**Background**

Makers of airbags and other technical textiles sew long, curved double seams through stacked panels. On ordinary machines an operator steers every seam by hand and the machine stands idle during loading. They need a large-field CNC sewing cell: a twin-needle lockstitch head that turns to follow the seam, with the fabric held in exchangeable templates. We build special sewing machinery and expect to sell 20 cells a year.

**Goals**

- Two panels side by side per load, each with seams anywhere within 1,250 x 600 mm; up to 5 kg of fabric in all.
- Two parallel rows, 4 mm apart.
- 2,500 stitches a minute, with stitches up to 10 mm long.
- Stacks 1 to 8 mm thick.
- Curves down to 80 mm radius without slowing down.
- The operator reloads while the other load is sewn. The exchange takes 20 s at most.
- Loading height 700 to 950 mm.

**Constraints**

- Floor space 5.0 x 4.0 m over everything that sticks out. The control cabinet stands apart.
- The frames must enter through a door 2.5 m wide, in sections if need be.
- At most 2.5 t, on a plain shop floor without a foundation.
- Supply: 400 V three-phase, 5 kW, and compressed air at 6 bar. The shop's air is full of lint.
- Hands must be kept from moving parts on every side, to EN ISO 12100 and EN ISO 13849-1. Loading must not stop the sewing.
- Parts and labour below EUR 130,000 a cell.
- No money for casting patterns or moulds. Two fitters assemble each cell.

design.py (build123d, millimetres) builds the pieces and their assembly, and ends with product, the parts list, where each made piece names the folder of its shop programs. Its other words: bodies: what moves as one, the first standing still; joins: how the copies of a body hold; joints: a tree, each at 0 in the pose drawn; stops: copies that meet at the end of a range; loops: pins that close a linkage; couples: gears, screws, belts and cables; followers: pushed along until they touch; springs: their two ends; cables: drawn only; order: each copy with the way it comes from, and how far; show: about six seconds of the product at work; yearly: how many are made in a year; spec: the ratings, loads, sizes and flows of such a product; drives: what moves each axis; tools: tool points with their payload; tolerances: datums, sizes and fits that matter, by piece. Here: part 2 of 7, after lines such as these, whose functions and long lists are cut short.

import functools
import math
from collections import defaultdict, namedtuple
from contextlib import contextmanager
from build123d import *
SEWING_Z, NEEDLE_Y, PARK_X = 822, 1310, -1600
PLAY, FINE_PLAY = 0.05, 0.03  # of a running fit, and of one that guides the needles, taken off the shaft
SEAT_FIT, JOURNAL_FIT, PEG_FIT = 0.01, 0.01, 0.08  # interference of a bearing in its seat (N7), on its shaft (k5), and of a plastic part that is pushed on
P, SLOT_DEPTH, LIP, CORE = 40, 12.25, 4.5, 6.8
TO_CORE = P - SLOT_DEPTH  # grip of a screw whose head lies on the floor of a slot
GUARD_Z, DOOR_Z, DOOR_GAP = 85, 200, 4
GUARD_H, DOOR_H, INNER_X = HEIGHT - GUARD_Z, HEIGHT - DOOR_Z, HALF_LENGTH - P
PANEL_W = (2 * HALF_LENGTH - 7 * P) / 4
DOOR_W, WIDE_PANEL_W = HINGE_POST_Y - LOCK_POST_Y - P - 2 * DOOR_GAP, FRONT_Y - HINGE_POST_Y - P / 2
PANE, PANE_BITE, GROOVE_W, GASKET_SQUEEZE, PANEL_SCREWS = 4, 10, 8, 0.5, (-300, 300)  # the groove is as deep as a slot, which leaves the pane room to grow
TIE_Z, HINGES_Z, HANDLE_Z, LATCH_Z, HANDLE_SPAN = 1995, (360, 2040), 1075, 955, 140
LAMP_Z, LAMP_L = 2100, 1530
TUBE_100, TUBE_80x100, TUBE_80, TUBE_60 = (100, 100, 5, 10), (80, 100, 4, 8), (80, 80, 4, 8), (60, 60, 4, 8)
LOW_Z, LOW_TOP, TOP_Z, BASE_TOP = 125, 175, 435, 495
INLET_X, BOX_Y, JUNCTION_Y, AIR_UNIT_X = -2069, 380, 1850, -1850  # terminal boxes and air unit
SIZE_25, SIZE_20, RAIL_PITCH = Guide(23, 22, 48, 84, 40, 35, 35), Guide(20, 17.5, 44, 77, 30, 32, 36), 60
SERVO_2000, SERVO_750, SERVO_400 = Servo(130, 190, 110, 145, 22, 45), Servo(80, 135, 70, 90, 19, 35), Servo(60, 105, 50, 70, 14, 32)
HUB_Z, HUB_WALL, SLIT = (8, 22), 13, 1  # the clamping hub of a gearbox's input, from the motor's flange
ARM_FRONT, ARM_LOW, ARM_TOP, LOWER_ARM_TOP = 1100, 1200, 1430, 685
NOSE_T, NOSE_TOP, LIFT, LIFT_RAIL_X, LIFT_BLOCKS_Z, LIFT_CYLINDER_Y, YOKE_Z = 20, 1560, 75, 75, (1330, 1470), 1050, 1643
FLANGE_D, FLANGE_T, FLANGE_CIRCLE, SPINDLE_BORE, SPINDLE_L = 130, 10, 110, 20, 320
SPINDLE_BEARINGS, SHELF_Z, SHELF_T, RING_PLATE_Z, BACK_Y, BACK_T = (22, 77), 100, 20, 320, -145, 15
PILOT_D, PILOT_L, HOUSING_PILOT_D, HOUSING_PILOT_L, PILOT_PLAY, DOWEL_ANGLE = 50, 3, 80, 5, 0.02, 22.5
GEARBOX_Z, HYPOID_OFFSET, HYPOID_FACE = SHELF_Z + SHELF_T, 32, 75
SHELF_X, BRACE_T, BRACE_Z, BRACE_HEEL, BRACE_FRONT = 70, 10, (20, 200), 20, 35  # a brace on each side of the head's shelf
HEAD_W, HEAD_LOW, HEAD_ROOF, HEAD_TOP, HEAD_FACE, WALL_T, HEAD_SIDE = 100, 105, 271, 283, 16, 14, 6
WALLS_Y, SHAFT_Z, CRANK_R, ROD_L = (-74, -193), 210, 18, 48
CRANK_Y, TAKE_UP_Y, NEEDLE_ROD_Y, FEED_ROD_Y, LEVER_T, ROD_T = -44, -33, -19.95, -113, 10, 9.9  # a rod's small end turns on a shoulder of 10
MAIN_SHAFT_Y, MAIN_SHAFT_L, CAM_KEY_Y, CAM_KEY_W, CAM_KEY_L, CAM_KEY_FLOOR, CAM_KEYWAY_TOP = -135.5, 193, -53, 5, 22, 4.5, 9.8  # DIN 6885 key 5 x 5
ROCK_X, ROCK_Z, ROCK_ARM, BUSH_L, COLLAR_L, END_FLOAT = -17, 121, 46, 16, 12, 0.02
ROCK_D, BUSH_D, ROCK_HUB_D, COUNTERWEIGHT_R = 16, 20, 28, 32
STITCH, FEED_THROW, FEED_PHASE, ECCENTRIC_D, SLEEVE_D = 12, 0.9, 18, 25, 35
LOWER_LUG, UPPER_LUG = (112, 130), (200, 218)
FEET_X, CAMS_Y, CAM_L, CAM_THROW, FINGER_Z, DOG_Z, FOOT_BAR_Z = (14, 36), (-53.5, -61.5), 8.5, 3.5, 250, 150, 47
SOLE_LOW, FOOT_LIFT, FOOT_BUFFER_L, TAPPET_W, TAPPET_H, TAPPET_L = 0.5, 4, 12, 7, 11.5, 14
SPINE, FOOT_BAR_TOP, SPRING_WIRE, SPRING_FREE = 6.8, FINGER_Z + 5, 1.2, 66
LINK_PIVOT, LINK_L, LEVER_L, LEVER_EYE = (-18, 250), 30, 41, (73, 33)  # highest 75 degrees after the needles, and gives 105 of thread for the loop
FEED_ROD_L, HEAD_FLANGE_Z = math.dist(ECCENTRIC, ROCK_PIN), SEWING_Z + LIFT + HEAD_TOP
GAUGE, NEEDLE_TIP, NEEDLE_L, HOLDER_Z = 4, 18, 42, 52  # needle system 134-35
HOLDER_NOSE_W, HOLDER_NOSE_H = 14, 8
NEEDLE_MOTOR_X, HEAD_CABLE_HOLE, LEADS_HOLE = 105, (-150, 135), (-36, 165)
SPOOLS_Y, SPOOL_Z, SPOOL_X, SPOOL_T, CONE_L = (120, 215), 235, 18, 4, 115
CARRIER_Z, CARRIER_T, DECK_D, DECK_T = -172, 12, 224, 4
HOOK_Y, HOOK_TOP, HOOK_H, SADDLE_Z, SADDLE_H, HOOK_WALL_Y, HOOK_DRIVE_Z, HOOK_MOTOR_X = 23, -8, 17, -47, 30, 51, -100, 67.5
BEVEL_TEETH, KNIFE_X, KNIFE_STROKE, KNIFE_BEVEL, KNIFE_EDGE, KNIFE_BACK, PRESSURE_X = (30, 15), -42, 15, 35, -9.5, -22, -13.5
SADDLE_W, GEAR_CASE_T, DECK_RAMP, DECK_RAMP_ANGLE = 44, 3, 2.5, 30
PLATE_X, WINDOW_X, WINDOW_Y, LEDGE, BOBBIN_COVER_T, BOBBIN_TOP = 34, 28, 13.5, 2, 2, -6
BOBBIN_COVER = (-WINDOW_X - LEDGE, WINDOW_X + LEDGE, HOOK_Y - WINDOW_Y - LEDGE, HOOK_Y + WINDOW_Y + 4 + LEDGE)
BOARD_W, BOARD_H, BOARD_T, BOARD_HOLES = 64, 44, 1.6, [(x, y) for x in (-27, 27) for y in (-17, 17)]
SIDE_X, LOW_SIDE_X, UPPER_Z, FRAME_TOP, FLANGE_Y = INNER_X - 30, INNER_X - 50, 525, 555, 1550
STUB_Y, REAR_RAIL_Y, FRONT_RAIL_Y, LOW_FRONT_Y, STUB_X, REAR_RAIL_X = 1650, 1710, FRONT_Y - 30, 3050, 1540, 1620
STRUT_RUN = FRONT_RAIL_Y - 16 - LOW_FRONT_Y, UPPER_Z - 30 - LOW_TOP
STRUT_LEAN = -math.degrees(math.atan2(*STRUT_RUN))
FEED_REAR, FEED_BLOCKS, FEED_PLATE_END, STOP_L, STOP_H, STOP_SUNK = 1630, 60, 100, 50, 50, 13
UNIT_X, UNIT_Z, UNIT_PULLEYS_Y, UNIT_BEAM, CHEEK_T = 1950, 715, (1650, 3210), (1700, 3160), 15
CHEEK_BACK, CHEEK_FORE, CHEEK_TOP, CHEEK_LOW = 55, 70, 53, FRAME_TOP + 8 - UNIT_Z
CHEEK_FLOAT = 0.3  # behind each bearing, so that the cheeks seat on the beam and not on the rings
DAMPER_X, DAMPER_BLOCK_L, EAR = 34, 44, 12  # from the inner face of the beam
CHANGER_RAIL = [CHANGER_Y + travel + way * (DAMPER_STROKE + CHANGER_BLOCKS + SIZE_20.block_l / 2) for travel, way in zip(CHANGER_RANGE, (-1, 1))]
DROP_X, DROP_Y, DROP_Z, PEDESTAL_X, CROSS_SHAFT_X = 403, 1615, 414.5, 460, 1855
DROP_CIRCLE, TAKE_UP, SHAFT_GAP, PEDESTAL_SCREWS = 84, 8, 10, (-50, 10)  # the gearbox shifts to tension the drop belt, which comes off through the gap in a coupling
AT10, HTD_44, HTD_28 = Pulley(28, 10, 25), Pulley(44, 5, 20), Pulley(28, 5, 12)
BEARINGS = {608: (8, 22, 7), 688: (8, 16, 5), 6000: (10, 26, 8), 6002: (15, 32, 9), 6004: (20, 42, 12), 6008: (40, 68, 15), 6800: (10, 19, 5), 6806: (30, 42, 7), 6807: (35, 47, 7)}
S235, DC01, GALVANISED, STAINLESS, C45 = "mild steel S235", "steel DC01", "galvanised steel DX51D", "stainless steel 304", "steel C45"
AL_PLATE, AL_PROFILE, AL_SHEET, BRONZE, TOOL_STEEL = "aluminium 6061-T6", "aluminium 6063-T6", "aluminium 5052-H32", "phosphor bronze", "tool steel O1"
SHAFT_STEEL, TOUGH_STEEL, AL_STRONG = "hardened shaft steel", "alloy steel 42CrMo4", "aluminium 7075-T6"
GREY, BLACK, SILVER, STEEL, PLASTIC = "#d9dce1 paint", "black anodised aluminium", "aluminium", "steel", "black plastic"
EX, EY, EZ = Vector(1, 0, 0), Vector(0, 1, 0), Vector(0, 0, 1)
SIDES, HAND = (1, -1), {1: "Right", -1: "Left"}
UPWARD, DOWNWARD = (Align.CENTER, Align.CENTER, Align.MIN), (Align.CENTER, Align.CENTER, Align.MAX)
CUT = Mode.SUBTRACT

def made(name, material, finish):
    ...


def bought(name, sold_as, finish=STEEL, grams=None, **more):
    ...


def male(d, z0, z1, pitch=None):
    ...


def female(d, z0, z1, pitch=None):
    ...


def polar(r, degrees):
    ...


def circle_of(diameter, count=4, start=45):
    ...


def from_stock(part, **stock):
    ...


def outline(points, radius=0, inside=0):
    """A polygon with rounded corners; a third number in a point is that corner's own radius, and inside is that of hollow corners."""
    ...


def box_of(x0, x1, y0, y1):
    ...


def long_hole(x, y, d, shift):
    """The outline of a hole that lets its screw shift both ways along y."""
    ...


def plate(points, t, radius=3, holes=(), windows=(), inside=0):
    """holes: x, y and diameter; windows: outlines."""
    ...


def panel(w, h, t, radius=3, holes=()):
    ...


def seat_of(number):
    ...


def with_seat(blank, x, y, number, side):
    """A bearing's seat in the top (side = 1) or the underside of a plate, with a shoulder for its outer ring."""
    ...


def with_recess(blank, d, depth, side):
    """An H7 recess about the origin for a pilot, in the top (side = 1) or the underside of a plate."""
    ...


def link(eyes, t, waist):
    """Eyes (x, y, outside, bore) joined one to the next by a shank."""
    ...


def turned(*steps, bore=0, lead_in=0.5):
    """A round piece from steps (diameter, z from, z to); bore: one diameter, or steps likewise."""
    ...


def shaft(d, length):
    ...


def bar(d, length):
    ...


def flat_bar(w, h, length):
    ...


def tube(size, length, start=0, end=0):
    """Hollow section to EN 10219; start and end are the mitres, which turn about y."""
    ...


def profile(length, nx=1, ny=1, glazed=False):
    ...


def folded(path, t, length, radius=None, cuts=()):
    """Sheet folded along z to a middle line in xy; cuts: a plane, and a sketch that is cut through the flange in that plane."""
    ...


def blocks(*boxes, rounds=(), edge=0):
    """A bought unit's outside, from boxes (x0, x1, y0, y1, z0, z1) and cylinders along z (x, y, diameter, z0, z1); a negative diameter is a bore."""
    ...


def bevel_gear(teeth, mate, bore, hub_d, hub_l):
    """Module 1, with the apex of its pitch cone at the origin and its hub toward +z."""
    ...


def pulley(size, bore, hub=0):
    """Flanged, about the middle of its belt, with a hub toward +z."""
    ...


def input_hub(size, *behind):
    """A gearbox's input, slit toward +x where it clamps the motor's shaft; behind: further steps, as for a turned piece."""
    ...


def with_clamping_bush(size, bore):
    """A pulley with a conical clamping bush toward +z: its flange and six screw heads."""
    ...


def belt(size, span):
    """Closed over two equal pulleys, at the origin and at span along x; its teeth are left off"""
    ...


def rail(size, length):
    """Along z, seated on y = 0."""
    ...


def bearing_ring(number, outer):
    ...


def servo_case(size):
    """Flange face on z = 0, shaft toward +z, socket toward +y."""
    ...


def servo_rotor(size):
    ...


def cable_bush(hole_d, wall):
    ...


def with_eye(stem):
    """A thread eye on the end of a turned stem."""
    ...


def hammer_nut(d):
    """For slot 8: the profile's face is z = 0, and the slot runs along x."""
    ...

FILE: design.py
@made("Left stub rail", S235, GREY)
def make_left_stub_rail():
    return tube(TUBE_60, SIDE_X - STUB_X, 0, 45)


@made("Rear rail", S235, GREY)
def make_rear_rail():
    return tube(TUBE_60, 2 * REAR_RAIL_X)


@made("Front rail", S235, GREY)
def make_front_rail():
    return tube(TUBE_60, 2 * SIDE_X, -45, 45)


@made("Strut", S235, GREY)
def make_strut():
    return tube(TUBE_60, math.hypot(*STRUT_RUN), STRUT_LEAN, STRUT_LEAN)


@made("Post clamp plate", S235, GREY)
def make_post_clamp_plate():
    return panel(60, 145, 8)


@made("Drop motor plate", S235, GREY)
def make_drop_motor_plate():
    return plate(box_of(-55, 120, -60, 60), 12, 5, windows=[long_hole(0, 0, 51, TAKE_UP), *[long_hole(*at, 6.8, TAKE_UP) for at in circle_of(DROP_CIRCLE)]])


@made("Pedestal bracket", S235, GREY)
def make_pedestal_bracket():
    return panel(100, 130, 10)


# ---------------------------------------------------------------- Guard


@made("Guard stile", AL_PROFILE, SILVER)
def make_guard_stile():
    return profile(GUARD_H, glazed=True)


@made("Guard top rail", AL_PROFILE, SILVER)
def make_guard_top_rail():
    return profile(PANEL_W - 2 * P, glazed=True)


@made("Guard bottom rail", AL_PROFILE, SILVER)
def make_guard_bottom_rail():
    return profile(PANEL_W - 2 * P, glazed=True)


@made("Guard pane", "PC", "clear")
def make_guard_pane():
    return pane(PANEL_W, GUARD_H)


@made("Inlet pane", "PC", "clear")
def make_inlet_pane():
    """The inlet box's sockets stand out through its window, and the box closes it from inside"""
    x, z = P + PANEL_W / 2 - BOX_Y, LOW_TOP + 70 - GUARD_Z - GUARD_H / 2
    return pane(PANEL_W, GUARD_H, [[(*p, 7) for p in box_of(x - 115, x + 115, z - 47, z + 47)]])


@made("Wide top rail", AL_PROFILE, SILVER)
def make_wide_top_rail():
    return profile(WIDE_PANEL_W - 2 * P, glazed=True)


@made("Wide bottom rail", AL_PROFILE, SILVER)
def make_wide_bottom_rail():
    return profile(WIDE_PANEL_W - 2 * P, glazed=True)


@made("Wide pane", "PC", "clear")
def make_wide_pane():
    return pane(WIDE_PANEL_W, GUARD_H)


@made("Door hinge stile", AL_PROFILE, SILVER)
def make_door_hinge_stile():
    return profile(DOOR_H, glazed=True)


@made("Right lock stile", AL_PROFILE, SILVER)
def make_right_lock_stile():
    return profile(DOOR_H, glazed=True)


@made("Left lock stile", AL_PROFILE, SILVER)
def make_left_lock_stile():
    return profile(DOOR_H, glazed=True)


@made("Door rail", AL_PROFILE, SILVER)
def make_door_rail():
    return profile(DOOR_W - 2 * P, glazed=True)


@made("Door pane", "PC", "clear")
def make_door_pane():
    return pane(DOOR_W, DOOR_H)


def pane(w, h, windows=()):
    x, y = w / 2 - P + PANE_BITE, h / 2 - P + PANE_BITE
    return plate(box_of(-x, x, -y, y), PANE, 0, windows=windows)


@bought("Guard gasket", "clamping gasket for a 4 mm pane in a groove of 8, 6.1 m", "#c4c6c8 rubber", 420, material="rubber EPDM")
def make_guard_gasket():
    return gasket(PANEL_W, GUARD_H)


@bought("Wide gasket", "clamping gasket for a 4 mm pane in a groove of 8, 6.6 m", "#c4c6c8 rubber", 455, material="rubber EPDM")
def make_wide_gasket():
    return gasket(WIDE_PANEL_W, GUARD_H)


@bought("Door gasket", "clamping gasket for a 4 mm pane in a groove of 8, 5.6 m", "#c4c6c8 rubber", 385, material="rubber EPDM")
def make_door_gasket():
    return gasket(DOOR_W, DOOR_H)


def gasket(w, h):
    """A channel round the pane's edge: its lips grip both faces, and its soft back gives as the pane grows"""
    with BuildPart() as part:
        Box(w - 2 * TO_CORE, h - 2 * TO_CORE, GROOVE_W)
        Box(w - 2 * P, h - 2 * P, GROOVE_W, mode=CUT)
        Box(w - 2 * (P - PANE_BITE), h - 2 * (P - PANE_BITE), PANE - 2 * GASKET_SQUEEZE, mode=CUT)
    return part.part


@made("Guard post", AL_PROFILE, SILVER)
def make_guard_post():
    return profile(GUARD_H)


@made("Tower post", AL_PROFILE, SILVER)
def make_tower_post():
    return profile(GUARD_H)


@made("Hinge post", AL_PROFILE, SILVER)
def make_hinge_post():
    return profile(GUARD_H)


@made("Corner post", AL_PROFILE, SILVER)
def make_corner_post():
    return profile(GUARD_H, 2)


@made("Lamp post", AL_PROFILE, SILVER)
def make_lamp_post():
    return profile(LAMP_Z - GUARD_Z, 2)


@bought("Post cap", "end cap 40 x 40", PLASTIC, 6, material="PA6-GF30")
def make_post_cap():
    return blocks((-20, 20, -20, 20, 0, 3), rounds=[(0, 0, CORE + PEG_FIT, -10, 0)], edge=3)


@bought("Corner cap", "end cap 80 x 40", PLASTIC, 12, material="PA6-GF30")
def make_corner_cap():
    return blocks((-40, 40, -20, 20, 0, 3), rounds=[(x, 0, CORE + PEG_FIT, -10, 0) for x in (-20, 20)], edge=3)


@made("Long tie plate", AL_PLATE, SILVER)
def make_long_tie_plate():
    return panel(110, 40, 4)


@made("Tie plate", AL_PLATE, SILVER)
def make_tie_plate():
    return panel(70, 40, 4)


@bought("Angle bracket", "die-cast angle bracket 40", SILVER, 40)
def make_angle_bracket():
    return gusset(38)


@bought("Gusset", "die-cast angle bracket 80 with cap", "#c4c6c8 paint", 140)
def make_gusset():
    return gusset(80)


def gusset(leg):
    with BuildPart() as part:
        with BuildSketch():
            Polygon((0, 0), (leg, 0), (leg, 6), (6, leg), (0, leg), align=None)
        extrude(amount=18, both=True)
        with Locations((leg / 2 + 4, leg / 2 + 4)):
            Box(leg, leg, 28, mode=CUT)
    return part.part


@bought("Door hinge leaf", "hinge 60 x 70 for profile 40", PLASTIC, 60)
def make_door_hinge_leaf():
    return hinge_leaf(False)


@bought("Door hinge pin leaf", "hinge 60 x 70 for profile 40", PLASTIC, 70)
def make_door_hinge_pin_leaf():
    return hinge_leaf(True)


def hinge_leaf(with_pin):
    """The axis is z; the leaves lie on y = -8, the one with the pin toward -x."""
    with BuildPart() as part:
        with Locations((-21 if with_pin else 21, -5, 0)):
            Box(28, 6, 64)
        for z, h in ((-22, 20), (22, 20)) if with_pin else ((0, 23.8),):
            with Locations((0, 0, z)):
                Cylinder(6.5, h)
            with Locations((-5 if with_pin else 5, -4, z)):
                Box(10, 4, h)
        Cylinder(3 if with_pin else 3.05, 64, mode=Mode.ADD if with_pin else CUT)
    return part.part


@bought("Handle", "bow handle, 140 between its screws", PLASTIC, 70, material="PA6-GF30")
def make_handle():
    a = HANDLE_SPAN / 2
    bow = outline([(-a - 12, 0, 0), (10 - a, 0, 0), (14 - a, 28, 8), (a - 14, 28, 8), (a - 10, 0, 0), (a + 12, 0, 0), (a + 12, 14, 2), (a - 6, 41, 14), (6 - a, 41, 14), (-a - 12, 14, 2)])
    with BuildPart() as part:
        extrude(bow, amount=12, both=True)
    return part.part


@made("Latch plate", STAINLESS, STEEL)
def make_latch_plate():
    return panel(78, 50, 4, 8)


@bought("Door switch", "coded safety door switch 24 V, two channels, with guard locking 500 N", "#26272a plastic", 140)
def make_door_switch():
    return blocks((-13, 13, -44, 44, 0, 14), (0, 58, -20, 20, 6, 20), edge=3)


@bought("Door actuator", "coded actuator with steel face for the door switch", "#26272a plastic", 45)
def make_door_actuator():
    return blocks((-14, 14, -40, 40, 0, 6), edge=3)


@bought("Hammer nut M4", "hammer nut M4 for slot 8", "zinc steel", 3, threads=female(4, -2, -8))
def make_hammer_nut_m4():
    return hammer_nut(4)


@bought("Hammer nut M5", "hammer nut M5 for slot 8", "zinc steel", 3, threads=female(5, -2, -8))
def make_hammer_nut_m5():
    return hammer_nut(5)


@bought("Hammer nut M6", "hammer nut M6 for slot 8", "zinc steel", 3, threads=female(6, -2, -8))
def make_hammer_nut_m6():
    return hammer_nut(6)


# ---------------------------------------------------------------- Head lift and the two spindle stacks


@bought("Lift rail", "profile rail size 20, 350 long", STEEL, 770)
def make_lift_rail():
    return rail(SIZE_20, NOSE_TOP - ARM_LOW - 10)


@made("Lift slide", AL_PLATE, BLACK)
def make_lift_slide():
    return plate(box_of(-102, 102, 20, YOKE_Z - HEAD_FLANGE_Z), BACK_T, 5)


@made("Hook back plate", AL_PLATE, SILVER)
def make_hook_back_plate():
    return plate(box_of(-102, 102, 20, RING_PLATE_Z + 15), BACK_T, 5)


@made("Lift yoke", AL_PLATE, BLACK)
def make_lift_yoke():
    return plate([(-25, LIFT_CYLINDER_Y - 25), (25, LIFT_CYLINDER_Y - 25), (60, NEEDLE_Y + BACK_Y - 30), (60, NEEDLE_Y + BACK_Y), (-60, NEEDLE_Y + BACK_Y), (-60, NEEDLE_Y + BACK_Y - 30)], 15, 5)


@bought("Lift cylinder", "compact air cylinder ISO 21287, 50 x 75, with two pilot check valves and two end sensors", SILVER, 900)
def make_lift_cylinder():
    return blocks((-33, 33, -33, 33, 0, 120), rounds=[(0, 0, -50, 10, 107), (0, 0, -16.06, 100, 125)], edge=6)


@bought("Lift piston", "compact air cylinder ISO 21287, 50 x 75, with two pilot check valves and two end sensors", STEEL, 380)
def make_lift_piston():
    return turned((49.94, 10 + LIFT, 107), (16, 107, YOKE_Z - ARM_TOP - 16.5))


@made("Spindle shelf", AL_PLATE, BLACK)
def make_spindle_shelf():
    return with_recess(plate([(-SHELF_X, BACK_Y, 2), (SHELF_X, BACK_Y, 2), (SHELF_X, 70, 30), (-SHELF_X, 70, 30)], SHELF_T, holes=[(0, 0, 64)]), HOUSING_PILOT_D, HOUSING_PILOT_L, -1)


@made("Shelf brace", AL_PLATE, BLACK)
def make_shelf_brace():
    """It ties the head's shelf to the lift slide, and passes under the turn motor."""
    (low, high), heel = BRACE_Z, BACK_Y + BRACE_HEEL
    return plate([(BACK_Y, low), (heel, low), (BRACE_FRONT, SHELF_Z), (BRACE_FRONT, GEARBOX_Z), (-5, GEARBOX_Z + 5), (heel, high), (BACK_Y, high)], BRACE_T, 3, inside=20)


@made("Slip ring plate", AL_PLATE, BLACK)
def make_slip_ring_plate():
    return plate([(-70, BACK_Y, 2), (70, BACK_Y, 2), (70, 70, 60), (-70, 70, 60)], 15, holes=[(0, 0, 54)])


@made("Spindle", TOUGH_STEEL, "blackened steel")
def make_spindle():
    """A pilot that centres head or hook carrier, bearing seats 40 k5, then M40 x 1.5 behind its relief for the lock nut."""
    seat = SPINDLE_BEARINGS[1] + 15
    return turned((PILOT_D - PILOT_PLAY, -PILOT_L, 0), (FLANGE_D, 0, FLANGE_T), (48, FLANGE_T, SPINDLE_BEARINGS[0]), (40 + JOURNAL_FIT, SPINDLE_BEARINGS[0], seat - 4), (37.6, seat - 4, seat), (40, seat, seat + 13), (34.98, seat + 13, GEARBOX_Z + 122),
                  (29.98, GEARBOX_Z + 122, SPINDLE_L), bore=[(PILOT_D - 8, -PILOT_L, 0), (SPINDLE_BORE, 0, SPINDLE_L)])


@made("Spindle housing", AL_PLATE, BLACK)
def make_spindle_housing():
    first, second = SPINDLE_BEARINGS
    top = SHELF_Z + HOUSING_PILOT_L
    return turned((88, first - 2, SHELF_Z - 10), (FLANGE_D, SHELF_Z - 10, SHELF_Z), (HOUSING_PILOT_D - PILOT_PLAY, SHELF_Z, top), bore=[(seat_of(6008), first - 2, first + 15), (61, first + 15, second), (seat_of(6008), second, top)])


@bought("Lock nut", "shaft lock nut KM 8, M40 x 1.5, self-locking", "blackened steel", 80, threads=female(40, 0, 9, 1.5))
def make_lock_nut():
    return turned((48, 0, 2), (58, 2, 9), bore=40)


@bought("Turn gearbox", "hollow-shaft hypoid gearbox 20:1, low backlash, bore 35 with shrink disc for 600 Nm", "#e6e6e2 paint", 3300)
def make_turn_gearbox():
    with BuildPart() as part:
        Box(100, 100, 100, align=UPWARD)
        chamfer(part.edges().filter_by(Axis.Z), 6)
        Cylinder(FLANGE_D / 2, 22, align=UPWARD)
        with Locations(Plane((HYPOID_FACE, HYPOID_OFFSET, 52), z_dir=-EX)):
            Box(80, 80, 35, align=UPWARD)
            Cylinder(35, 4, align=UPWARD, mode=CUT)
            Cylinder(SERVO_750.shaft / 2 + HUB_WALL + 1, HUB_Z[1] + 1, align=UPWARD, mode=CUT)
            Cylinder(15.55, 50, align=UPWARD, mode=CUT)
            Cylinder(6.55, 95, align=UPWARD, mode=CUT)
        Cylinder(25.03, 200, mode=CUT)
    return part.part


@bought("Turn gearbox input", "hollow-shaft hypoid gearbox 20:1, low backlash, bore 35 with shrink disc for 600 Nm", STEEL, 300)
def make_turn_gearbox_input():
    return input_hub(SERVO_750, (31, HUB_Z[1], 49.9), (13, 49.9, 94.9))


@bought("Turn gearbox output", "hollow-shaft hypoid gearbox 20:1, low backlash, bore 35 with shrink disc for 600 Nm", STEEL, 900)
def make_turn_gearbox_output():
    with BuildPart() as part:
        add(turned((50, 1, 100.1), (44, 100.1, 103), (80, 103, 111), (46, 111, 113), (80, 113, 121), bore=35))  # the two rings of the shrink disc
        with Locations((0, 0, 110)), PolarLocations(30, 7):
            Cylinder(3, 4, align=UPWARD)
        with BuildSketch(Plane.XY.offset(121)), PolarLocations(30, 7):
            RegularPolygon(5, 6, major_radius=False)
        extrude(amount=4)
    return part.part


@bought("Slip ring", "slip ring with air passage, bore 30: 6 x 10 A, 24 signals", "#33353a paint", 2200)
def make_slip_ring():
    return turned((130, 0, 120), (96, 120, 128), (22, 128, 150), bore=[(46.1, 0, 90), (0, 90, 150)], lead_in=2)


@bought("Slip ring rotor", "slip ring with air passage, bore 30: 6 x 10 A, 24 signals", SILVER, 450)
def make_slip_ring_rotor():
    return turned((46, -40, 89.9), bore=[(30, -40, SPINDLE_L - RING_PLATE_Z - 14), (SPINDLE_BORE, SPINDLE_L - RING_PLATE_Z - 14, 40), (0, 40, 89.9)])


@bought("Valve block", "valve terminal 24 V, four spring-centred 5/3 valves with closed centre", "#b9bdc4 paint", 900)
def make_valve_block():
    return blocks((-70, 70, -35, 35, 0, 8), (-52, 52, -30, 30, 8, 32), *[(x - 9, x + 9, -30, 38, 32, 62) for x in (-36, -12, 12, 36)], edge=4)


# ---------------------------------------------------------------- Head


@made("Head top plate", AL_PLATE, SILVER)
def make_head_top_plate():
    with BuildPart() as part:
        with BuildSketch() as sketch:
            Circle(FLANGE_D / 2)
            Polygon(*box_of(-HEAD_W / 2, HEAD_W / 2, WALLS_Y[1] - WALL_T / 2, 0), align=None)
            fillet(sketch.vertices().filter_by_position(Axis.Y, -60, -20), 8)
            with Locations((0, -62)):
                SlotCenterToCenter(124, SPINDLE_BORE, rotation=90, mode=CUT)  # cable way
        extrude(amount=(HEAD_TOP - HEAD_ROOF) / 2, both=True)
    return with_recess(part.part, PILOT_D, PILOT_L, 1)


@made("Head front wall", AL_PLATE, SILVER)
def make_head_front_wall():
    return with_seat(plate(box_of(-HEAD_W / 2, HEAD_W / 2, HEAD_LOW, HEAD_ROOF), WALL_T, 1, holes=[(ROCK_X, ROCK_Z, BUSH_D), (*LEADS_HOLE, 12)]), 0, SHAFT_Z, 6002, -1)


@made("Head rear wall", AL_PLATE, SILVER)
def make_head_rear_wall():
    wing = [(NEEDLE_MOTOR_X + 50, SHAFT_Z + z, 10) for z in (-50, 50)]
    shape = [(-HEAD_W / 2, HEAD_LOW), (HEAD_W / 2, HEAD_LOW), *wing, (HEAD_W / 2, HEAD_ROOF), (-HEAD_W / 2, HEAD_ROOF)]
    return with_seat(plate(shape, WALL_T, 1, holes=[(ROCK_X, ROCK_Z, BUSH_D), (NEEDLE_MOTOR_X, SHAFT_Z, 71)]), 0, SHAFT_Z, 6002, 1)


@made("Head foot side", AL_PLATE, SILVER)
def make_head_foot_side():
    return plate(box_of(WALLS_Y[1] + WALL_T / 2, HEAD_FACE, HEAD_LOW, HEAD_ROOF), HEAD_SIDE, 2, holes=[(*HEAD_CABLE_HOLE, 22)])


@bought("Cable bush 22", "cable bush for a hole of 22", PLASTIC, 2, material="PA6")
def make_cable_bush_22():
    return cable_bush(22, HEAD_SIDE)


@bought("Cable bush 12", "cable bush for a hole of 12", PLASTIC, 1, material="PA6")
def make_cable_bush_12():
    return cable_bush(12, WALL_T)


@made("Head thread side", AL_PLATE, SILVER)
def make_head_thread_side():
    return plate(box_of(WALLS_Y[1] - WALL_T / 2, HEAD_FACE, HEAD_LOW, HEAD_ROOF), HEAD_SIDE, 2, windows=[box_of(-41, -9, 178, 262), box_of(-111, -89, SHAFT_Z - 8, SHAFT_Z + 8)])  # for the take-up, and for the key that sets the eccentric


@made("Head face plate", AL_PLATE, SILVER)
def make_head_face_plate():
    return plate(box_of(-HEAD_W / 2 - HEAD_SIDE, HEAD_W / 2 + HEAD_SIDE, HEAD_LOW, HEAD_ROOF), 4)


@made("Head floor", AL_SHEET, SILVER)
def make_head_floor():
    return plate(box_of(-HEAD_W / 2 - HEAD_SIDE, HEAD_W / 2 + HEAD_SIDE, WALLS_Y[1] - WALL_T / 2, -14), 2)


@made("Main shaft", TOUGH_STEEL, STEEL)
def make_main_shaft():
    """One key clocks the crank and both foot cams."""
    blank = shaft(15 + JOURNAL_FIT, MAIN_SHAFT_L)
    with BuildPart() as part:
        add(blank)
        with BuildSketch(Plane((CAM_KEY_FLOOR, 0, MAIN_SHAFT_Y - CAM_KEY_Y), x_dir=EZ, z_dir=EX)):
            SlotOverall(CAM_KEY_L, CAM_KEY_W)
        extrude(amount=CAM_KEY_W, mode=CUT)
    return from_stock(part.part, **blank.stock)


@bought("Key", "parallel key DIN 6885 A 5 x 5 x 22", STEEL, 4)
def make_key():
    with BuildPart() as part:
        with BuildSketch():
            SlotOverall(CAM_KEY_L, CAM_KEY_W)
        extrude(amount=CAM_KEY_W)
    return part.part


@made("Rock shaft", TOUGH_STEEL, STEEL)
def make_rock_shaft():
    return shaft(ROCK_D - FINE_PLAY, 208)


@bought("Bush", "sintered bronze bush 16 x 20 x 16", "bronze", 13)
def make_bush():
    return turned((BUSH_D + 0.03, -BUSH_L / 2, BUSH_L / 2), bore=ROCK_D, lead_in=0.3)  # 20 r7; pressed in on a mandrel, which sizes its bore


@bought("Shaft collar", "shaft collar DIN 705 A 16, faces ground", STEEL, 38)
def make_shaft_collar():
    return turned((ROCK_HUB_D, 0, COLLAR_L), bore=ROCK_D, lead_in=0.3)


@made("Crank", C45, "blackened steel")
def make_crank():
    """Its counterweight lies opposite the pin."""
    arm, top, wide = 11, CRANK_R + 10, 2 * COUNTERWEIGHT_R
    half = [(wide, -wide), (wide, 0), (arm, 0, 12), (arm, top, 9)]
    with BuildPart() as part:
        add(plate(half + [(-x, *rest) for x, *rest in half[::-1]], LEVER_T, 0, holes=[(0, 0, 15), (0, CRANK_R, 12)]))
        Cylinder(COUNTERWEIGHT_R, LEVER_T, rotation=(0, 0, 90), mode=Mode.INTERSECT)
        corners = part.edges().filter_by(Axis.Z).sort_by(Axis.X)
        fillet([corners[0], corners[-1]], 3)
    return part.part


@made("Foot cam", TOUGH_STEEL, STEEL)
def make_foot_cam():
    """An eccentric seat for a bearing 6806, whose outer ring rolls under the tappet. Turned over on the key, it serves the other foot."""
    blank = turned((33, 0, 1), (BEARINGS[6806][0] + JOURNAL_FIT, 1, CAM_L), lead_in=0.3)
    with BuildPart() as part:
        add(blank)
        with Locations((0, -CAM_THROW)):
            Cylinder(7.5, 2 * CAM_L, mode=CUT)
    return from_stock(part.part, **blank.stock)


@made("Tappet", TOUGH_STEEL, STEEL)
def make_tappet():
    return flat_bar(TAPPET_W, TAPPET_H, TAPPET_L)


@made("Feed eccentric", TOUGH_STEEL, STEEL)
def make_feed_eccentric():
    return disc(ECCENTRIC_D - PLAY, 28, FEED_THROW / 2, 15)

@made("Eccentric sleeve", TOUGH_STEEL, STEEL)
def make_eccentric_sleeve():
    return disc(SLEEVE_D + JOURNAL_FIT, 18, FEED_THROW / 2, ECCENTRIC_D)  # turned on the eccentric, it sets the needle feed from nothing to full


def disc(d, t, throw, bore):
    with BuildPart() as part:
        with BuildSketch():
            with Locations((0, throw)):
                Circle(d / 2)
            Circle(bore / 2, mode=CUT)
        extrude(amount=t / 2, both=True)
    return part.part


@made("Feed rod", BRONZE, "bronze")
def make_feed_rod():
    return with_seat(link([(0, 0, 54, 0), (FEED_ROD_L, 0, 14, 6)], ROD_T, 8), 0, 0, 6807, 1)


@made("Rock lever", C45, "blackened steel")
def make_rock_lever():
    return link([(0, 0, ROCK_HUB_D, ROCK_D), (ROCK_ARM, 0, 14, 0)], LEVER_T, 10)


@made("Needle rod", BRONZE, "bronze")
def make_needle_rod():
    return with_seat(link([(0, 0, 28, 0), (ROD_L, 0, 12, 6)], ROD_T, 6), 0, 0, 608, -1)


@made("Take-up lever", AL_STRONG, "#55585c aluminium")
def make_take_up_lever():
    return with_seat(link([(0, 0, 25, 0), (LEVER_L, 0, 12, 0), (*LEVER_EYE, 9, 4)], LEVER_T, 6), 0, 0, 6800, -1)


@made("Take-up link", BRONZE, "bronze")
def make_take_up_link():
    return link([(0, 0, 12, 6), (LINK_L, 0, 12, 6)], ROD_T, 5)


@made("Link post", C45, "blackened steel")
def make_link_post():
    return turned((12, 0, 24), (11, 24, TAKE_UP_Y + LEVER_T / 2 - WALLS_Y[0] - WALL_T / 2))


@made("Crank pin", TOUGH_STEEL, STEEL)
def make_crank_pin():
    """Pressed into the crank; seats for the take-up's bearing 6800 and the needle rod's 608."""
    return turned((12.03, 0, 16), (10 + JOURNAL_FIT, 16, 27), (8 + JOURNAL_FIT / 2, 27, 34))


@bought("Link pin", "shoulder screw ISO 7379, 6 x 10, M5 x 9.5", "blackened steel", 6, threads=male(5, 0, -9.5))
def make_link_pin():
    with BuildPart() as part:
        add(turned((5, -9.5, 0), (6 - FINE_PLAY, 0, 10), (10, 10, 14.5)))
        with BuildSketch(Plane.XY.offset(14.5)):
            RegularPolygon(1.5, 6, major_radius=False)
        extrude(amount=-3, mode=CUT)
    return part.part


@bought("Oiler", "wick oiler 4 ml with sight glass, stud M6", "brass", 25, threads=male(6, 0, -6))
def make_oiler():
    with BuildPart() as part:
        add(turned((6, -6, 0), (20, 0, 22), bore=[(3.5, -6, 2), (16, 2, 20), (0, 20, 22)]))
        with Locations(Plane((9, 0, 11), z_dir=EX)):
            Cylinder(4, 5, align=UPWARD)  # filler cap
    return part.part


@made("Rocking frame", BRONZE, "bronze")
def make_rocking_frame():
    """Its lugs guide the needle bar and the feeding foot's bar."""
    low, high, back = ROCK_Z - ROCK_HUB_D / 2, UPPER_LUG[1], ROCK_X - ROCK_HUB_D / 2
    frame = [(back, low), (25, low), (25, high), (-17, high), (-17, LOWER_LUG[1] + 14), (back, LOWER_LUG[1] + 4)]
    with BuildPart() as part:
        add(plate(frame, 18, 3, inside=5, holes=[(ROCK_X, ROCK_Z, ROCK_D)], windows=[[(x, z, 2.2) for x, z in box_of(-11, FEET_X[0] + SPINE, LOWER_LUG[1], UPPER_LUG[0])]]))
        with Locations(Plane.XZ.offset(-low)):
            Cylinder(4, high - low, align=DOWNWARD, mode=CUT)
            with Locations((FEET_X[0], 0)):
                Cylinder(3, high - low, align=DOWNWARD, mode=CUT)
    return part.part


@made("Foot guide", BRONZE, "bronze")
def make_foot_guide():
    low, high, spine, seat = LOWER_LUG[0], UPPER_LUG[1], FEET_X[1] + SPINE, LOWER_LUG[1] + FOOT_LIFT
    guide = [(29, low), (HEAD_W / 2, low), (HEAD_W / 2, high), (29, high), (29, UPPER_LUG[0]), (spine, UPPER_LUG[0], 2.2), (spine, seat, 2.2), (29, seat)]
    with BuildPart() as part:
        add(plate(guide, 18, 1))
        with Locations(Plane.XZ.offset(-low)), Locations((FEET_X[1], 0)):
            Cylinder(3, high - low, align=DOWNWARD, mode=CUT)
    return part.part


@made("Needle bar", SHAFT_STEEL, STEEL)
def make_needle_bar():
    return shaft(8 - FINE_PLAY, 258 - HOLDER_Z - 12)


@made("Foot bar", SHAFT_STEEL, STEEL)
def make_foot_bar():
    return shaft(6 - PLAY, FOOT_BAR_TOP - FOOT_BAR_Z)


@made("Bar clamp", C45, "blackened steel")
def make_bar_clamp():
    return plate(box_of(-7, 7, NEEDLE_ROD_Y + 5, 9), 12, 2, holes=[(0, 0, 8)])


@made("Spring dog", C45, "blackened steel")
def make_spring_dog():
    return plate(box_of(-6, SPINE - PLAY, -8, 9), 8, 1.5, holes=[(0, 0, 6)])  # it runs on the guide's spine, and keeps its bar from turning


@made("Feeding finger", C45, "blackened steel")
def make_feeding_finger():
    return finger(0)


@made("Holding finger", C45, "blackened steel")
def make_holding_finger():
    return finger(1)


def finger(k):
    """From a foot bar, past the crank, to the tappet over its cam."""
    x, y, leg, w = -FEET_X[k] - TAPPET_L / 2, CAMS_Y[k], -6 * k, TAPPET_W / 2
    return plate([(7, 9), (-7, 9), (-7, -8), (leg - 4, -14), (leg - 4, y + w), (x, y + w, 1), (x, y - w, 1), (leg + 3, y - w), (leg + 3, -14), (7, -6)], 8, 2, inside=3.2, holes=[(0, 0, 6)])


@bought("Foot buffer", "polyurethane buffer sleeve 6.3 x 9 x 12", "#c9a24a plastic", 0.5, material="TPU")
def make_foot_buffer():
    return turned((9, 0, FOOT_BUFFER_L), bore=6.3, lead_in=0)


@made("Foot spring", "spring steel", STEEL)
def make_foot_spring():
    return turned((9, 0, UPPER_LUG[0] - DOG_Z - 4), bore=9 - 2 * SPRING_WIRE, lead_in=0)


@made("Needle holder", C45, STEEL)
def make_needle_holder():
    """Its nose is narrower than a template's slot, which it comes down to over the thickest cloth."""
    with BuildPart() as part:
        with BuildSketch():
            RectangleRounded(11, HOLDER_NOSE_W, 3)
        extrude(amount=HOLDER_NOSE_H)
        with BuildSketch(Plane.XY.offset(HOLDER_NOSE_H)):
            RectangleRounded(11, 18, 3)
        extrude(amount=24 - HOLDER_NOSE_H)
        with Locations((0, 0, 24)):
            Cylinder(4, 12, align=DOWNWARD, mode=CUT)
        with Locations(*[(0, way * (GAUGE / 2 + 0.05)) for way in SIDES]):  # the screws press the needles inward, to their gauge
            Cylinder(1.05, NEEDLE_TIP + NEEDLE_L - HOLDER_Z, align=UPWARD, mode=CUT)
    return part.part


@bought("Needle", "sewing needle system 134-35, size 110", "chrome", 0.4)
def make_needle():
    with BuildPart() as part:
        with BuildSketch(Plane.XZ):
            Polygon((0, 0), (0.55, 3), (0.55, 28), (1, 30), (1, NEEDLE_L), (0, NEEDLE_L), align=None)
        revolve(axis=Axis.Z)
        with Locations((0, 0, 4)):
            Box(0.4, 2, 1.2, mode=CUT)  # eye
    return part.part


@made("Feeding foot", C45, STEEL)
def make_feeding_foot():
    top = FOOT_BAR_Z + 12 - SOLE_LOW - FOOT_LIFT
    return presser_foot([(-18.5, 0), (-4, 0), (-4, 30), (6, 38), (6, top), (-6, top), (-7.5, 38), (-7.5, 3), (-18.5, 3)], 10, -FEET_X[0])


@made("Holding foot", C45, STEEL)
def make_holding_foot():
    top = FOOT_BAR_Z + 12 - SOLE_LOW
    return presser_foot([(-22, 0), (-8, 0), (-8, 30), (6, 40), (6, top), (-6, top), (-12, 34), (-12, 4), (-22, 4)], 10)


def presser_foot(side_view, width, needles_x=None):
    """From its sole, with the socket for its bar on y."""
    with BuildPart() as part:
        add(plate(side_view, width, 1.2, inside=2.2))
        with Locations(Plane.XZ.offset(-side_view[4][1])):
            Cylinder(3, 12, align=UPWARD, mode=CUT)
        if needles_x:
            with Locations(Plane.XZ), Locations((needles_x, 0)):
                Cylinder(3.25, 8, mode=CUT)
    return part.part


@bought("Pulley 28 bore 15", "toothed pulley HTD 5M, 28 teeth, bore 15", SILVER, 70)
def make_pulley_28_bore_15():
    return pulley(HTD_28, 15, 9)


@bought("Pulley 28 bore 19", "toothed pulley HTD 5M, 28 teeth, bore 19", SILVER, 65)
def make_pulley_28_bore_19():
    return pulley(HTD_28, 19, 9)


@bought("Needle belt", "toothed belt HTD 350-5M-12", "black rubber", 16, material="rubber")
def make_needle_belt():
    return belt(HTD_28, NEEDLE_MOTOR_X)


@made("Needle belt cover", "PA12", PLASTIC)
def make_needle_belt_cover():
    return belt_cover(NEEDLE_MOTOR_X, 37, 40)


def belt_cover(span, r, depth):
    with BuildPart() as part:
        with BuildSketch():
            with Locations((span / 2, 0)):
                SlotCenterToCenter(span, 2 * r)
        extrude(amount=depth)
        fillet(part.edges().group_by(Axis.Z)[-1], 4)
        with BuildSketch():
            with Locations((span / 2, 0)):
                SlotCenterToCenter(span, 2 * r - 5)
        extrude(amount=depth - 2.5, mode=CUT)
        with Locations((span / 2 - 8, r + 3), (span / 2 - 8, -r - 3)):
            Box(14, 10, 5, align=UPWARD)
    return part.part


@made("Spool bracket", AL_SHEET, "#9fa2a6 paint")
def make_spool_bracket():
    x, y = SPOOL_X + SPOOL_T / 2, HEAD_FACE + 4 + SPOOL_T / 2
    return folded([(-20, y), (x, y), (x, SPOOLS_Y[1] + 45)], SPOOL_T, 90)


@made("Spool pin", AL_PLATE, SILVER)
def make_spool_pin():
    return bar(16, CONE_L)


@bought("Cone screw", "thumb screw M6, head 30, with thread eye", "chrome", 30, threads=male(6, 0, -10))
def make_cone_screw():
    return with_eye(turned((6, -10, 0), (30, 0, 5), (4, 5, 16)))


@bought("Thread guide", "thread eye with stud M3", "chrome", 1, threads=male(3, 0, -3))
def make_thread_guide():
    return with_eye(turned((3, -3, 0), (5, 0, 2), (3, 2, 5), lead_in=0.3))


@bought("Thread cone", "cone of bonded polyamide thread", "#f1eee4 plastic", 450, material="PA6")
def make_thread_cone():
    return thread_cone()


def thread_cone():
    with BuildPart() as part:
        Cone(43, 34, CONE_L, align=UPWARD)
        fillet(part.edges().filter_by(GeomType.CIRCLE), 5)
        Cylinder(8.1, 2 * CONE_L + 2, mode=CUT)
    return part.part


@bought("Tensioner", "electronic thread tensioner 24 V with break sensor", "chrome", 60, threads=male(5, 0, -5))
def make_tensioner():
    return turned((5, -5, 0), (26, 0, 12), (8, 12, 14), (24, 14, 18), (14, 18, 30))


@made("Solenoid board", "FR4", "green plastic")
def make_solenoid_board():
    with BuildPart() as part:
        with BuildSketch():
            Rectangle(BOARD_W, BOARD_H)
            with Locations(*BOARD_HOLES):
                Circle(1.6, mode=CUT)
        extrude(amount=BOARD_T)
    return part.part


@bought("Board spacer", "spacer sleeve 3.2 x 6 x 5", "white plastic", 0.13, material="PA6")
def make_board_spacer():
    return turned((6, 0, 5), bore=3.2, lead_in=0)


# ---------------------------------------------------------------- Hook carrier


@made("Carrier plate", AL_PLATE, BLACK)
def make_carrier_plate():
    return with_recess(plate(box_of(-80, 100, -70, 70), CARRIER_T, 35, holes=[(0, 0, SPINDLE_BORE)]), PILOT_D, PILOT_L, -1)


@made("Hook wall", AL_PLATE, BLACK)
def make_hook_wall():
    return hook_wall(False)


@made("Hook motor wall", AL_PLATE, BLACK)
def make_hook_motor_wall():
    return hook_wall(True)


def hook_wall(with_motor):
    low, top = CARRIER_Z + CARRIER_T, -DECK_T
    wing = [(HOOK_MOTOR_X + 36, HOOK_DRIVE_Z - 42, 6), (HOOK_MOTOR_X + 36, HOOK_DRIVE_Z + 42, 6), (24, HOOK_DRIVE_Z + 56)] if with_motor else [(24, top - 45)]
    shape = [(-24, low), (24, low), *wing, (44, top - 22), (44, top), (-44, top), (-44, top - 22), (-24, top - 45)]
    return with_seat(plate(shape, 12, 2, inside=7, holes=[(HOOK_MOTOR_X, HOOK_DRIVE_Z, 51)] * with_motor), 0, HOOK_DRIVE_Z, 6000, -1 if with_motor else 1)


@made("Hook saddle", AL_PLATE, SILVER)
def make_hook_saddle():
    with BuildPart() as part:
        with BuildSketch():
            RectangleRounded(SADDLE_W, 2 * HOOK_WALL_Y - 12, 2)
        extrude(amount=SADDLE_H / 2, both=True)
        with Locations(*[(0, way * HOOK_Y) for way in SIDES]):
            Cylinder(6.5, SADDLE_H, mode=CUT)
            with Locations((0, 0, SADDLE_H / 2 - 2.5), (0, 0, 2.5 - SADDLE_H / 2)):
                Cylinder(seat_of(688) / 2, 5, mode=CUT)
    return part.part


@made("Gear case", "PA12", PLASTIC)
def make_gear_case():
    """About the drive shaft. Saddle and walls close it, on liquid gasket, and it is packed with grease."""
    top = SADDLE_Z - 3 - HOOK_DRIVE_Z
    with BuildPart() as part:
        with BuildSketch():
            for r, mode in ((SADDLE_W / 2 + GEAR_CASE_T, Mode.ADD), (SADDLE_W / 2, CUT)):
                Circle(r, mode=mode)
                Polygon(*box_of(-r, r, 0, top), align=None, mode=mode)
        extrude(amount=HOOK_WALL_Y - 6.2, both=True)
    return part.part


@made("Hook drive shaft", TOUGH_STEEL, STEEL)
def make_hook_drive_shaft():
    return shaft(10 + JOURNAL_FIT, 146)


@bought("Hook", "vertical rotary hook with needle guard, oil-fed shaft, bobbin case and 26 mm bobbin", "chrome", 85)
def make_hook():
    """Its beak passes the needle at 0.1, and 1.4 above the eye; the guard below keeps the needle out of its way. Oil rises in the shaft to the race."""
    with BuildPart() as part:
        add(turned((8, HOOK_DRIVE_Z + 10, SADDLE_Z + SADDLE_H / 2), (10.5, SADDLE_Z + SADDLE_H / 2, HOOK_TOP - HOOK_H), (37, HOOK_TOP - HOOK_H, HOOK_TOP), bore=[(0, HOOK_DRIVE_Z + 10, HOOK_TOP - HOOK_H + 3), (31.1, HOOK_TOP - HOOK_H + 3, HOOK_TOP - 3), (29.1, HOOK_TOP - 3, HOOK_TOP)]))
        beak = HOOK_Y - GAUGE / 2 - 0.65
        with BuildSketch(Plane.XY.offset(HOOK_TOP - 3)):
            Polygon(polar(beak, 0), polar(18.9, -15), polar(17, -20), polar(17, -50), polar(beak, -30), polar(beak, -15), align=None)
        extrude(amount=2)
        with BuildSketch(Plane.XY.offset(HOOK_TOP - 6)):
            Polygon(*[polar(beak + 0.07, a) for a in (-15, -5, 5)], polar(18, 25), polar(17, 5), polar(17, -15), align=None)
        extrude(amount=1.5)
        with Locations((0, 0, SADDLE_Z)):
            Cylinder(1, HOOK_TOP - SADDLE_Z, align=UPWARD, mode=CUT)
            Cylinder(0.75, 12, rotation=(90, 0, 0), mode=CUT)
    return part.part


@bought("Bobbin case", "vertical rotary hook with needle guard, oil-fed shaft, bobbin case and 26 mm bobbin", STEEL, 45)
def make_bobbin_case():
    """The finger stands in a notch of the needle plate, with room for the thread to pass, and keeps it from turning."""
    floor = HOOK_TOP - HOOK_H + 3.05
    with BuildPart() as part:
        add(turned((31, floor, HOOK_TOP - 3.05), (29, HOOK_TOP - 3.05, HOOK_TOP), bore=[(0, floor, floor + 2), (27, floor + 2, HOOK_TOP)], lead_in=0.3))
        add(turned((6, floor + 1, BOBBIN_TOP)))  # the bobbin's post
        add(blocks((13.6, 14.2, -2, 2, HOOK_TOP - 1, -DECK_T), (13.6, 17, -4.5, 4.5, HOOK_TOP + 0.5, -DECK_T), (13.6, 17, -2.5, 2.5, -DECK_T, -BOBBIN_COVER_T - 0.3)))
    return part.part


@bought("Bobbin", "vertical rotary hook with needle guard, oil-fed shaft, bobbin case and 26 mm bobbin", SILVER, 8)
def make_bobbin():
    """Its upper flange stands clear of the case, for finger and thumb."""
    floor = HOOK_TOP - HOOK_H + 5.05
    return turned((26, floor, floor + 1), (22, floor + 1, BOBBIN_TOP - 1), (26, BOBBIN_TOP - 1, BOBBIN_TOP), bore=6.1, lead_in=0)


@bought("Bevel wheel", "bevel gear module 1, 30 teeth, bore 10", STEEL, 45)
def make_bevel_wheel():
    return bevel_gear(*BEVEL_TEETH, 10, 22, 12)


@bought("Bevel pinion", "bevel gear module 1, 15 teeth, bore 8", STEEL, 14)
def make_bevel_pinion():
    return bevel_gear(*BEVEL_TEETH[::-1], 8, 15, 10)


@bought("Servo 400 W", "AC servo motor 400 V 400 W 1.3 Nm, absolute encoder", "black paint", 950)
def make_servo_400_w():
    return servo_case(SERVO_400)


@bought("Servo 400 W rotor", "AC servo motor 400 V 400 W 1.3 Nm, absolute encoder", STEEL, 350)
def make_servo_400_w_rotor():
    return servo_rotor(SERVO_400)


@bought("Pulley 28 bore 10", "toothed pulley HTD 5M, 28 teeth, bore 10", SILVER, 70)
def make_pulley_28_bore_10():
    return pulley(HTD_28, 10, 9)


@bought("Pulley 28 bore 14", "toothed pulley HTD 5M, 28 teeth, bore 14", SILVER, 70)
def make_pulley_28_bore_14():
    return pulley(HTD_28, 14, 9)


@bought("Hook belt", "toothed belt HTD 275-5M-12", "black rubber", 13, material="rubber")
def make_hook_belt():
    return belt(HTD_28, HOOK_MOTOR_X)


@made("Needle plate", TOOL_STEEL, STEEL)
def make_needle_plate():
    """The needles swing in its slot. Each window has room for a finger on both sides of its bobbin, and a ledge for its cover."""
    x, y, slot = WINDOW_X, WINDOW_Y, [(*p, 1) for p in box_of(-4, 4, -3.5, 3.5)]
    window = [(-x, -y, 4), (x, -y, 4), (x, y, 4), (3, y, 1), (3, y + 4, 1), (-3, y + 4, 1), (-3, y, 1), (-x, y, 4)]
    rebate = outline(box_of(*BOBBIN_COVER), 5)
    with BuildPart() as part:
        add(plate(box_of(-PLATE_X, PLATE_X, -HOOK_WALL_Y - 6, HOOK_WALL_Y + 6), DECK_T, 3, windows=[slot, *[[(way * u, way * (v + HOOK_Y), r) for u, v, r in window] for way in SIDES]]))
        with BuildSketch(Plane.XY.offset(DECK_T / 2)), PolarLocations(0, 2):
            add(rebate)
        extrude(amount=-BOBBIN_COVER_T, mode=CUT)
    return part.part


@made("Bobbin cover", STAINLESS, STEEL)
def make_bobbin_cover():
    """It lies flush, and is lifted out by the hole at its end."""
    x0, x1, y0, y1 = BOBBIN_COVER
    return plate(box_of(x0 + 0.2, x1 - 0.2, y0 + 0.2, y1 - 0.2), BOBBIN_COVER_T, 5, holes=[(x1 - 9, HOOK_Y, 8)])


@made("Deck", "acrylic", "#bfdcc8 plastic")
def make_deck():
    """Its rim is a ramp, on which a sagging template floor rides up."""
    r, t = DECK_D / 2, DECK_T / 2
    with BuildPart() as part:
        with BuildSketch(Plane.XZ):
            Polygon((0, -t), (r, -t), (r, t - DECK_RAMP), (r - DECK_RAMP / math.tan(math.radians(DECK_RAMP_ANGLE)), t), (0, t), align=None)
        revolve(axis=Axis.Z)
        with BuildSketch():
            RectangleRounded(2 * PLATE_X + 1, 2 * HOOK_WALL_Y + 13, 3)
        extrude(amount=t, both=True, mode=CUT)
    return part.part


@made("Trimmer shelf", AL_PLATE, SILVER)
def make_trimmer_shelf():
    return plate(box_of(KNIFE_X - 68, -6, -17, 17), 6)


@bought("Trimmer solenoid", "reversing solenoid 24 V, two coils of 2 A, stroke 15, resting drawn in", "zinc steel", 190)
def make_trimmer_solenoid():
    return blocks((-8, 8, -18, 18, -59, -3), rounds=[(0, 0, -6.06, -40, 0)], edge=1)


@bought("Trimmer plunger", "reversing solenoid 24 V, two coils of 2 A, stroke 15, resting drawn in", STEEL, 22)
def make_trimmer_plunger():
    return blocks((-3, 11, -8, 8, 3, 13), rounds=[(0, 0, 6, -40, 3)])


@made("Moving knife", "spring steel", STEEL)
def make_moving_knife():
    """Its nose parts the threads of the two seams; its barbs catch them, and draw them back over the counter knife's edge."""
    half = [(KNIFE_X - 5, 8), (KNIFE_X + 5, 8), (KNIFE_X + 9, 4), (KNIFE_EDGE - 2, 4), (KNIFE_EDGE - 4.5, 9), (KNIFE_EDGE - 2.5, 9)]
    return plate([*half, (-4.5, 0), *[(x, -y) for x, y in half[::-1]]], 1, 0.4)


@made("Counter knife", TOOL_STEEL, STEEL)
def make_counter_knife():
    with BuildPart() as part:
        with BuildSketch(Plane.XZ):
            Polygon((KNIFE_BACK, -1), (KNIFE_EDGE, -1), (KNIFE_EDGE - 2 / math.tan(math.radians(KNIFE_BEVEL)), 1), (KNIFE_BACK, 1), align=None)
        extrude(amount=10.5, both=True)
    return part.part


@bought("Pressure screw", "spring plunger M5 x 22 with ball, 10 N, stroke 0.9", "blackened steel", 2.5, threads=male(5, -22.5, -3))
def make_pressure_screw():
    """From the top of its ball, which is pushed in by 0.4 and presses the moving knife against the counter knife."""
    return turned((5, -22.5, -0.5), bore=[(0, -22.5, -3), (3.02, -3, -0.5)], lead_in=0.3)


@bought("Pressure ball", "spring plunger M5 x 22 with ball, 10 N, stroke 0.9", "chrome", 0.1)
def make_pressure_ball():
    with BuildPart() as part:
        Sphere(1.5, align=DOWNWARD)
    return part.part


# ---------------------------------------------------------------- Ball bearings, sealed on both sides


@bought("Bearing 688 outer ring", "BEARING 688")
def make_bearing_688_outer_ring():
    return bearing_ring(688, True)


@bought("Bearing 688 inner ring", "BEARING 688")
def make_bearing_688_inner_ring():
    return bearing_ring(688, False)


@bought("Bearing 608 outer ring", "BEARING 608")
def make_bearing_608_outer_ring():
    return bearing_ring(608, True)


@bought("Bearing 608 inner ring", "BEARING 608")
def make_bearing_608_inner_ring():
    return bearing_ring(608, False)


@bought("Bearing 6000 outer ring", "BEARING 6000")
def make_bearing_6000_outer_ring():
    return bearing_ring(6000, True)


@bought("Bearing 6000 inner ring", "BEARING 6000")
def make_bearing_6000_inner_ring():
    return bearing_ring(6000, False)


@bought("Bearing 6002 outer ring", "BEARING 6002")
def make_bearing_6002_outer_ring():
    return bearing_ring(6002, True)


@bought("Bearing 6002 inner ring", "BEARING 6002")
def make_bearing_6002_inner_ring():
    return bearing_ring(6002, False)


@bought("Bearing 6004 outer ring", "BEARING 6004")
def make_bearing_6004_outer_ring():
    return bearing_ring(6004, True)


@bought("Bearing 6004 inner ring", "BEARING 6004")
def make_bearing_6004_inner_ring():
    return bearing_ring(6004, False)


@bought("Bearing 6008 outer ring", "ball bearing 6008-2RS, 40 x 68 x 15", STEEL, 130)
def make_bearing_6008_outer_ring():
    return bearing_ring(6008, True)


@bought("Bearing 6008 inner ring", "ball bearing 6008-2RS, 40 x 68 x 15", STEEL, 60)
def make_bearing_6008_inner_ring():
    return bearing_ring(6008, False)


@bought("Bearing 6800 outer ring", "BEARING 6800")
def make_bearing_6800_outer_ring():
    return bearing_ring(6800, True)


@bought("Bearing 6800 inner ring", "BEARING 6800")
def make_bearing_6800_inner_ring():
    return bearing_ring(6800, False)


@bought("Bearing 6806 outer ring", "ball bearing 6806-2RS, 30 x 42 x 7", STEEL, 17)
def make_bearing_6806_outer_ring():
    return bearing_ring(6806, True)


@bought("Bearing 6806 inner ring", "ball bearing 6806-2RS, 30 x 42 x 7", STEEL, 8)
def make_bearing_6806_inner_ring():
    return bearing_ring(6806, False)


@bought("Bearing 6807 outer ring", "ball bearing 6807-2RS, 35 x 47 x 7", STEEL, 20)
def make_bearing_6807_outer_ring():
    return bearing_ring(6807, True)


@bought("Bearing 6807 inner ring", "ball bearing 6807-2RS, 35 x 47 x 7", STEEL, 9)
def make_bearing_6807_inner_ring():
    return bearing_ring(6807, False)


# ---------------------------------------------------------------- Changer


@made("Unit beam", AL_PROFILE, SILVER)
def make_unit_beam():
    return profile(UNIT_BEAM[1] - UNIT_BEAM[0], 2, 2)


@made("Unit post", AL_PROFILE, SILVER)
def make_unit_post():
    return profile(-CHEEK_LOW - 60, 2, 1)


@made("Unit foot", AL_PLATE, SILVER)
def make_unit_foot():
    return plate(box_of(-88, 88, -45, 45), 8, 12)


@made("Closed cheek A", AL_PLATE, BLACK)
def make_closed_cheek_a():
    return cheek(1, False)


@made("Closed cheek B", AL_PLATE, BLACK)
def make_closed_cheek_b():
    return cheek(-1, False)


@made("Open cheek A", AL_PLATE, BLACK)
def make_open_cheek_a():
    return cheek(1, True)


@made("Open cheek B", AL_PLATE, BLACK)
def make_open_cheek_b():
    return cheek(-1, True)


def cheek(hand, bored_through):
    """Its inner face is z = 0, with the sliding seat (H7) for a bearing 6004; the beam leaves toward hand * x."""
    with BuildPart() as part:
        with BuildSketch():
            add(outline(box_of(*sorted((-hand * CHEEK_BACK, hand * CHEEK_FORE)), CHEEK_LOW, CHEEK_TOP), 2))
        extrude(amount=-CHEEK_T)
        Cylinder(BEARINGS[6004][1] / 2, BEARINGS[6004][2] + CHEEK_FLOAT, align=DOWNWARD, mode=CUT)
        Cylinder(16, CHEEK_T if bored_through else 13, align=DOWNWARD, mode=CUT)
    return part.part


@made("Pulley hood", DC01, "black paint")
def make_pulley_hood():
    return folded([(-CHEEK_BACK - 1, -58), (-CHEEK_BACK - 1, CHEEK_TOP + 1), (CHEEK_FORE, CHEEK_TOP + 1)], 2, 2 * (P + CHEEK_T))


@made("Drive stub", TOUGH_STEEL, STEEL)
def make_drive_stub():
    return shaft(20 + JOURNAL_FIT, UNIT_X + 52 - CROSS_SHAFT_X - SHAFT_GAP)


@made("Idler shaft", TOUGH_STEEL, STEEL)
def make_idler_shaft():
    return shaft(20 + JOURNAL_FIT, 104)


@bought("Pulley AT10", "toothed pulley AT10, 28 teeth, with clamping bush 20 for 200 Nm", SILVER, 560)
def make_pulley_at10():
    return with_clamping_bush(AT10, 20)


@bought("Idler pulley", "toothed pulley AT10, 28 teeth, bore 20", SILVER, 450)
def make_idler_pulley():
    return pulley(AT10, 20, 14)


@bought("Changer belt", "steel-cord toothed belt 25 AT10, 3400 long", "#3a3a38 rubber", 480, material="rubber")
def make_changer_belt():
    return belt(AT10, UNIT_PULLEYS_Y[1] - UNIT_PULLEYS_Y[0])


@made("Cross shaft", TOUGH_STEEL, STEEL)
def make_cross_shaft():
    return bar(25, 2 * CROSS_SHAFT_X)


@bought("Shaft coupling", "half of a split clamping coupling 56 x 70, bores 25 and 20", SILVER, 190)
def make_shaft_coupling():
    with BuildPart() as part:
        add(turned((56, -32, 38), bore=[(25, -32, SHAFT_GAP / 2), (20, SHAFT_GAP / 2, 38)], lead_in=1.5))
        split(bisect_by=Plane.YZ.offset(0.75))
    return part.part


@bought("Pedestal", "pillow block UCP 205", "black paint", 620)
def make_pedestal():
    with BuildPart() as part:
        with BuildSketch():
            Circle(34)
            Polygon((-34, 0), (-40, -23), (-70, -23), (-70, -36.5), (70, -36.5), (70, -23), (40, -23), (34, 0), align=None)
            Circle(17.05, mode=CUT)
        extrude(amount=16, both=True)
    return part.part


@bought("Pedestal ring", "pillow block UCP 205", STEEL, 150)
def make_pedestal_ring():
    return turned((34, -16, 26), bore=25)


@made("Pedestal plate", AL_PLATE, BLACK)
def make_pedestal_plate():
    return plate(box_of(-70, 70, -45, 45), 20, windows=[long_hole(x, -18.5, 9.2, 6) for x in PEDESTAL_SCREWS])


@bought("Drop pulley", "toothed pulley HTD 5M, 44 teeth, with clamping bush 25 for 250 Nm", STEEL, 380)
def make_drop_pulley():
    return with_clamping_bush(HTD_44, 25)


@bought("Drop belt", "toothed belt HTD 825-5M-20", "black rubber", 60, material="rubber")
def make_drop_belt():
    return belt(HTD_44, math.hypot(UNIT_PULLEYS_Y[0] - DROP_Y, UNIT_Z - DROP_Z))


@bought("Changer gearbox", "planetary gearbox 15:1, size 80", "black paint", 2100)
def make_changer_gearbox():
    hub_room = 0, 0, -SERVO_750.shaft - 2 * HUB_WALL - 2, -100, HUB_Z[1] - 99
    return blocks((-40, 40, -40, 40, -100, 0), rounds=[(0, 0, 49.96, 0, 5), (0, 0, -25.06, -45, 6), (0, 0, -31.1, -100, -45), hub_room, (0, 0, -70, -100, -96)], edge=6)


@bought("Changer gearbox input", "planetary gearbox 15:1, size 80", STEEL, 300)
def make_changer_gearbox_input():
    return input_hub(SERVO_750, (31, HUB_Z[1], 54.9))


@bought("Changer gearbox output", "planetary gearbox 15:1, size 80", STEEL, 350)
def make_changer_gearbox_output():
    return turned((25, -44.9, 56))


@bought("Changer rail", "profile rail size 20, 1149 long", STEEL, 2520)
def make_changer_rail():
    return rail(SIZE_20, CHANGER_RAIL[1] - CHANGER_RAIL[0])


@made("End stop", AL_PLATE, BLACK)
def make_end_stop():
    return flat_bar(30, STOP_H, STOP_L)


@made("Changer plate", AL_PLATE, BLACK)
def make_changer_plate():
    return plate([(-50, -85), (85, -85), (85, -30), (138, -30), (138, 20), (85, 20), (85, 85), (-50, 85), (-50, EAR), (-90, EAR), (-90, -EAR), (-50, -EAR)], 12, 5, inside=5.5)  # its ear meets the dampers
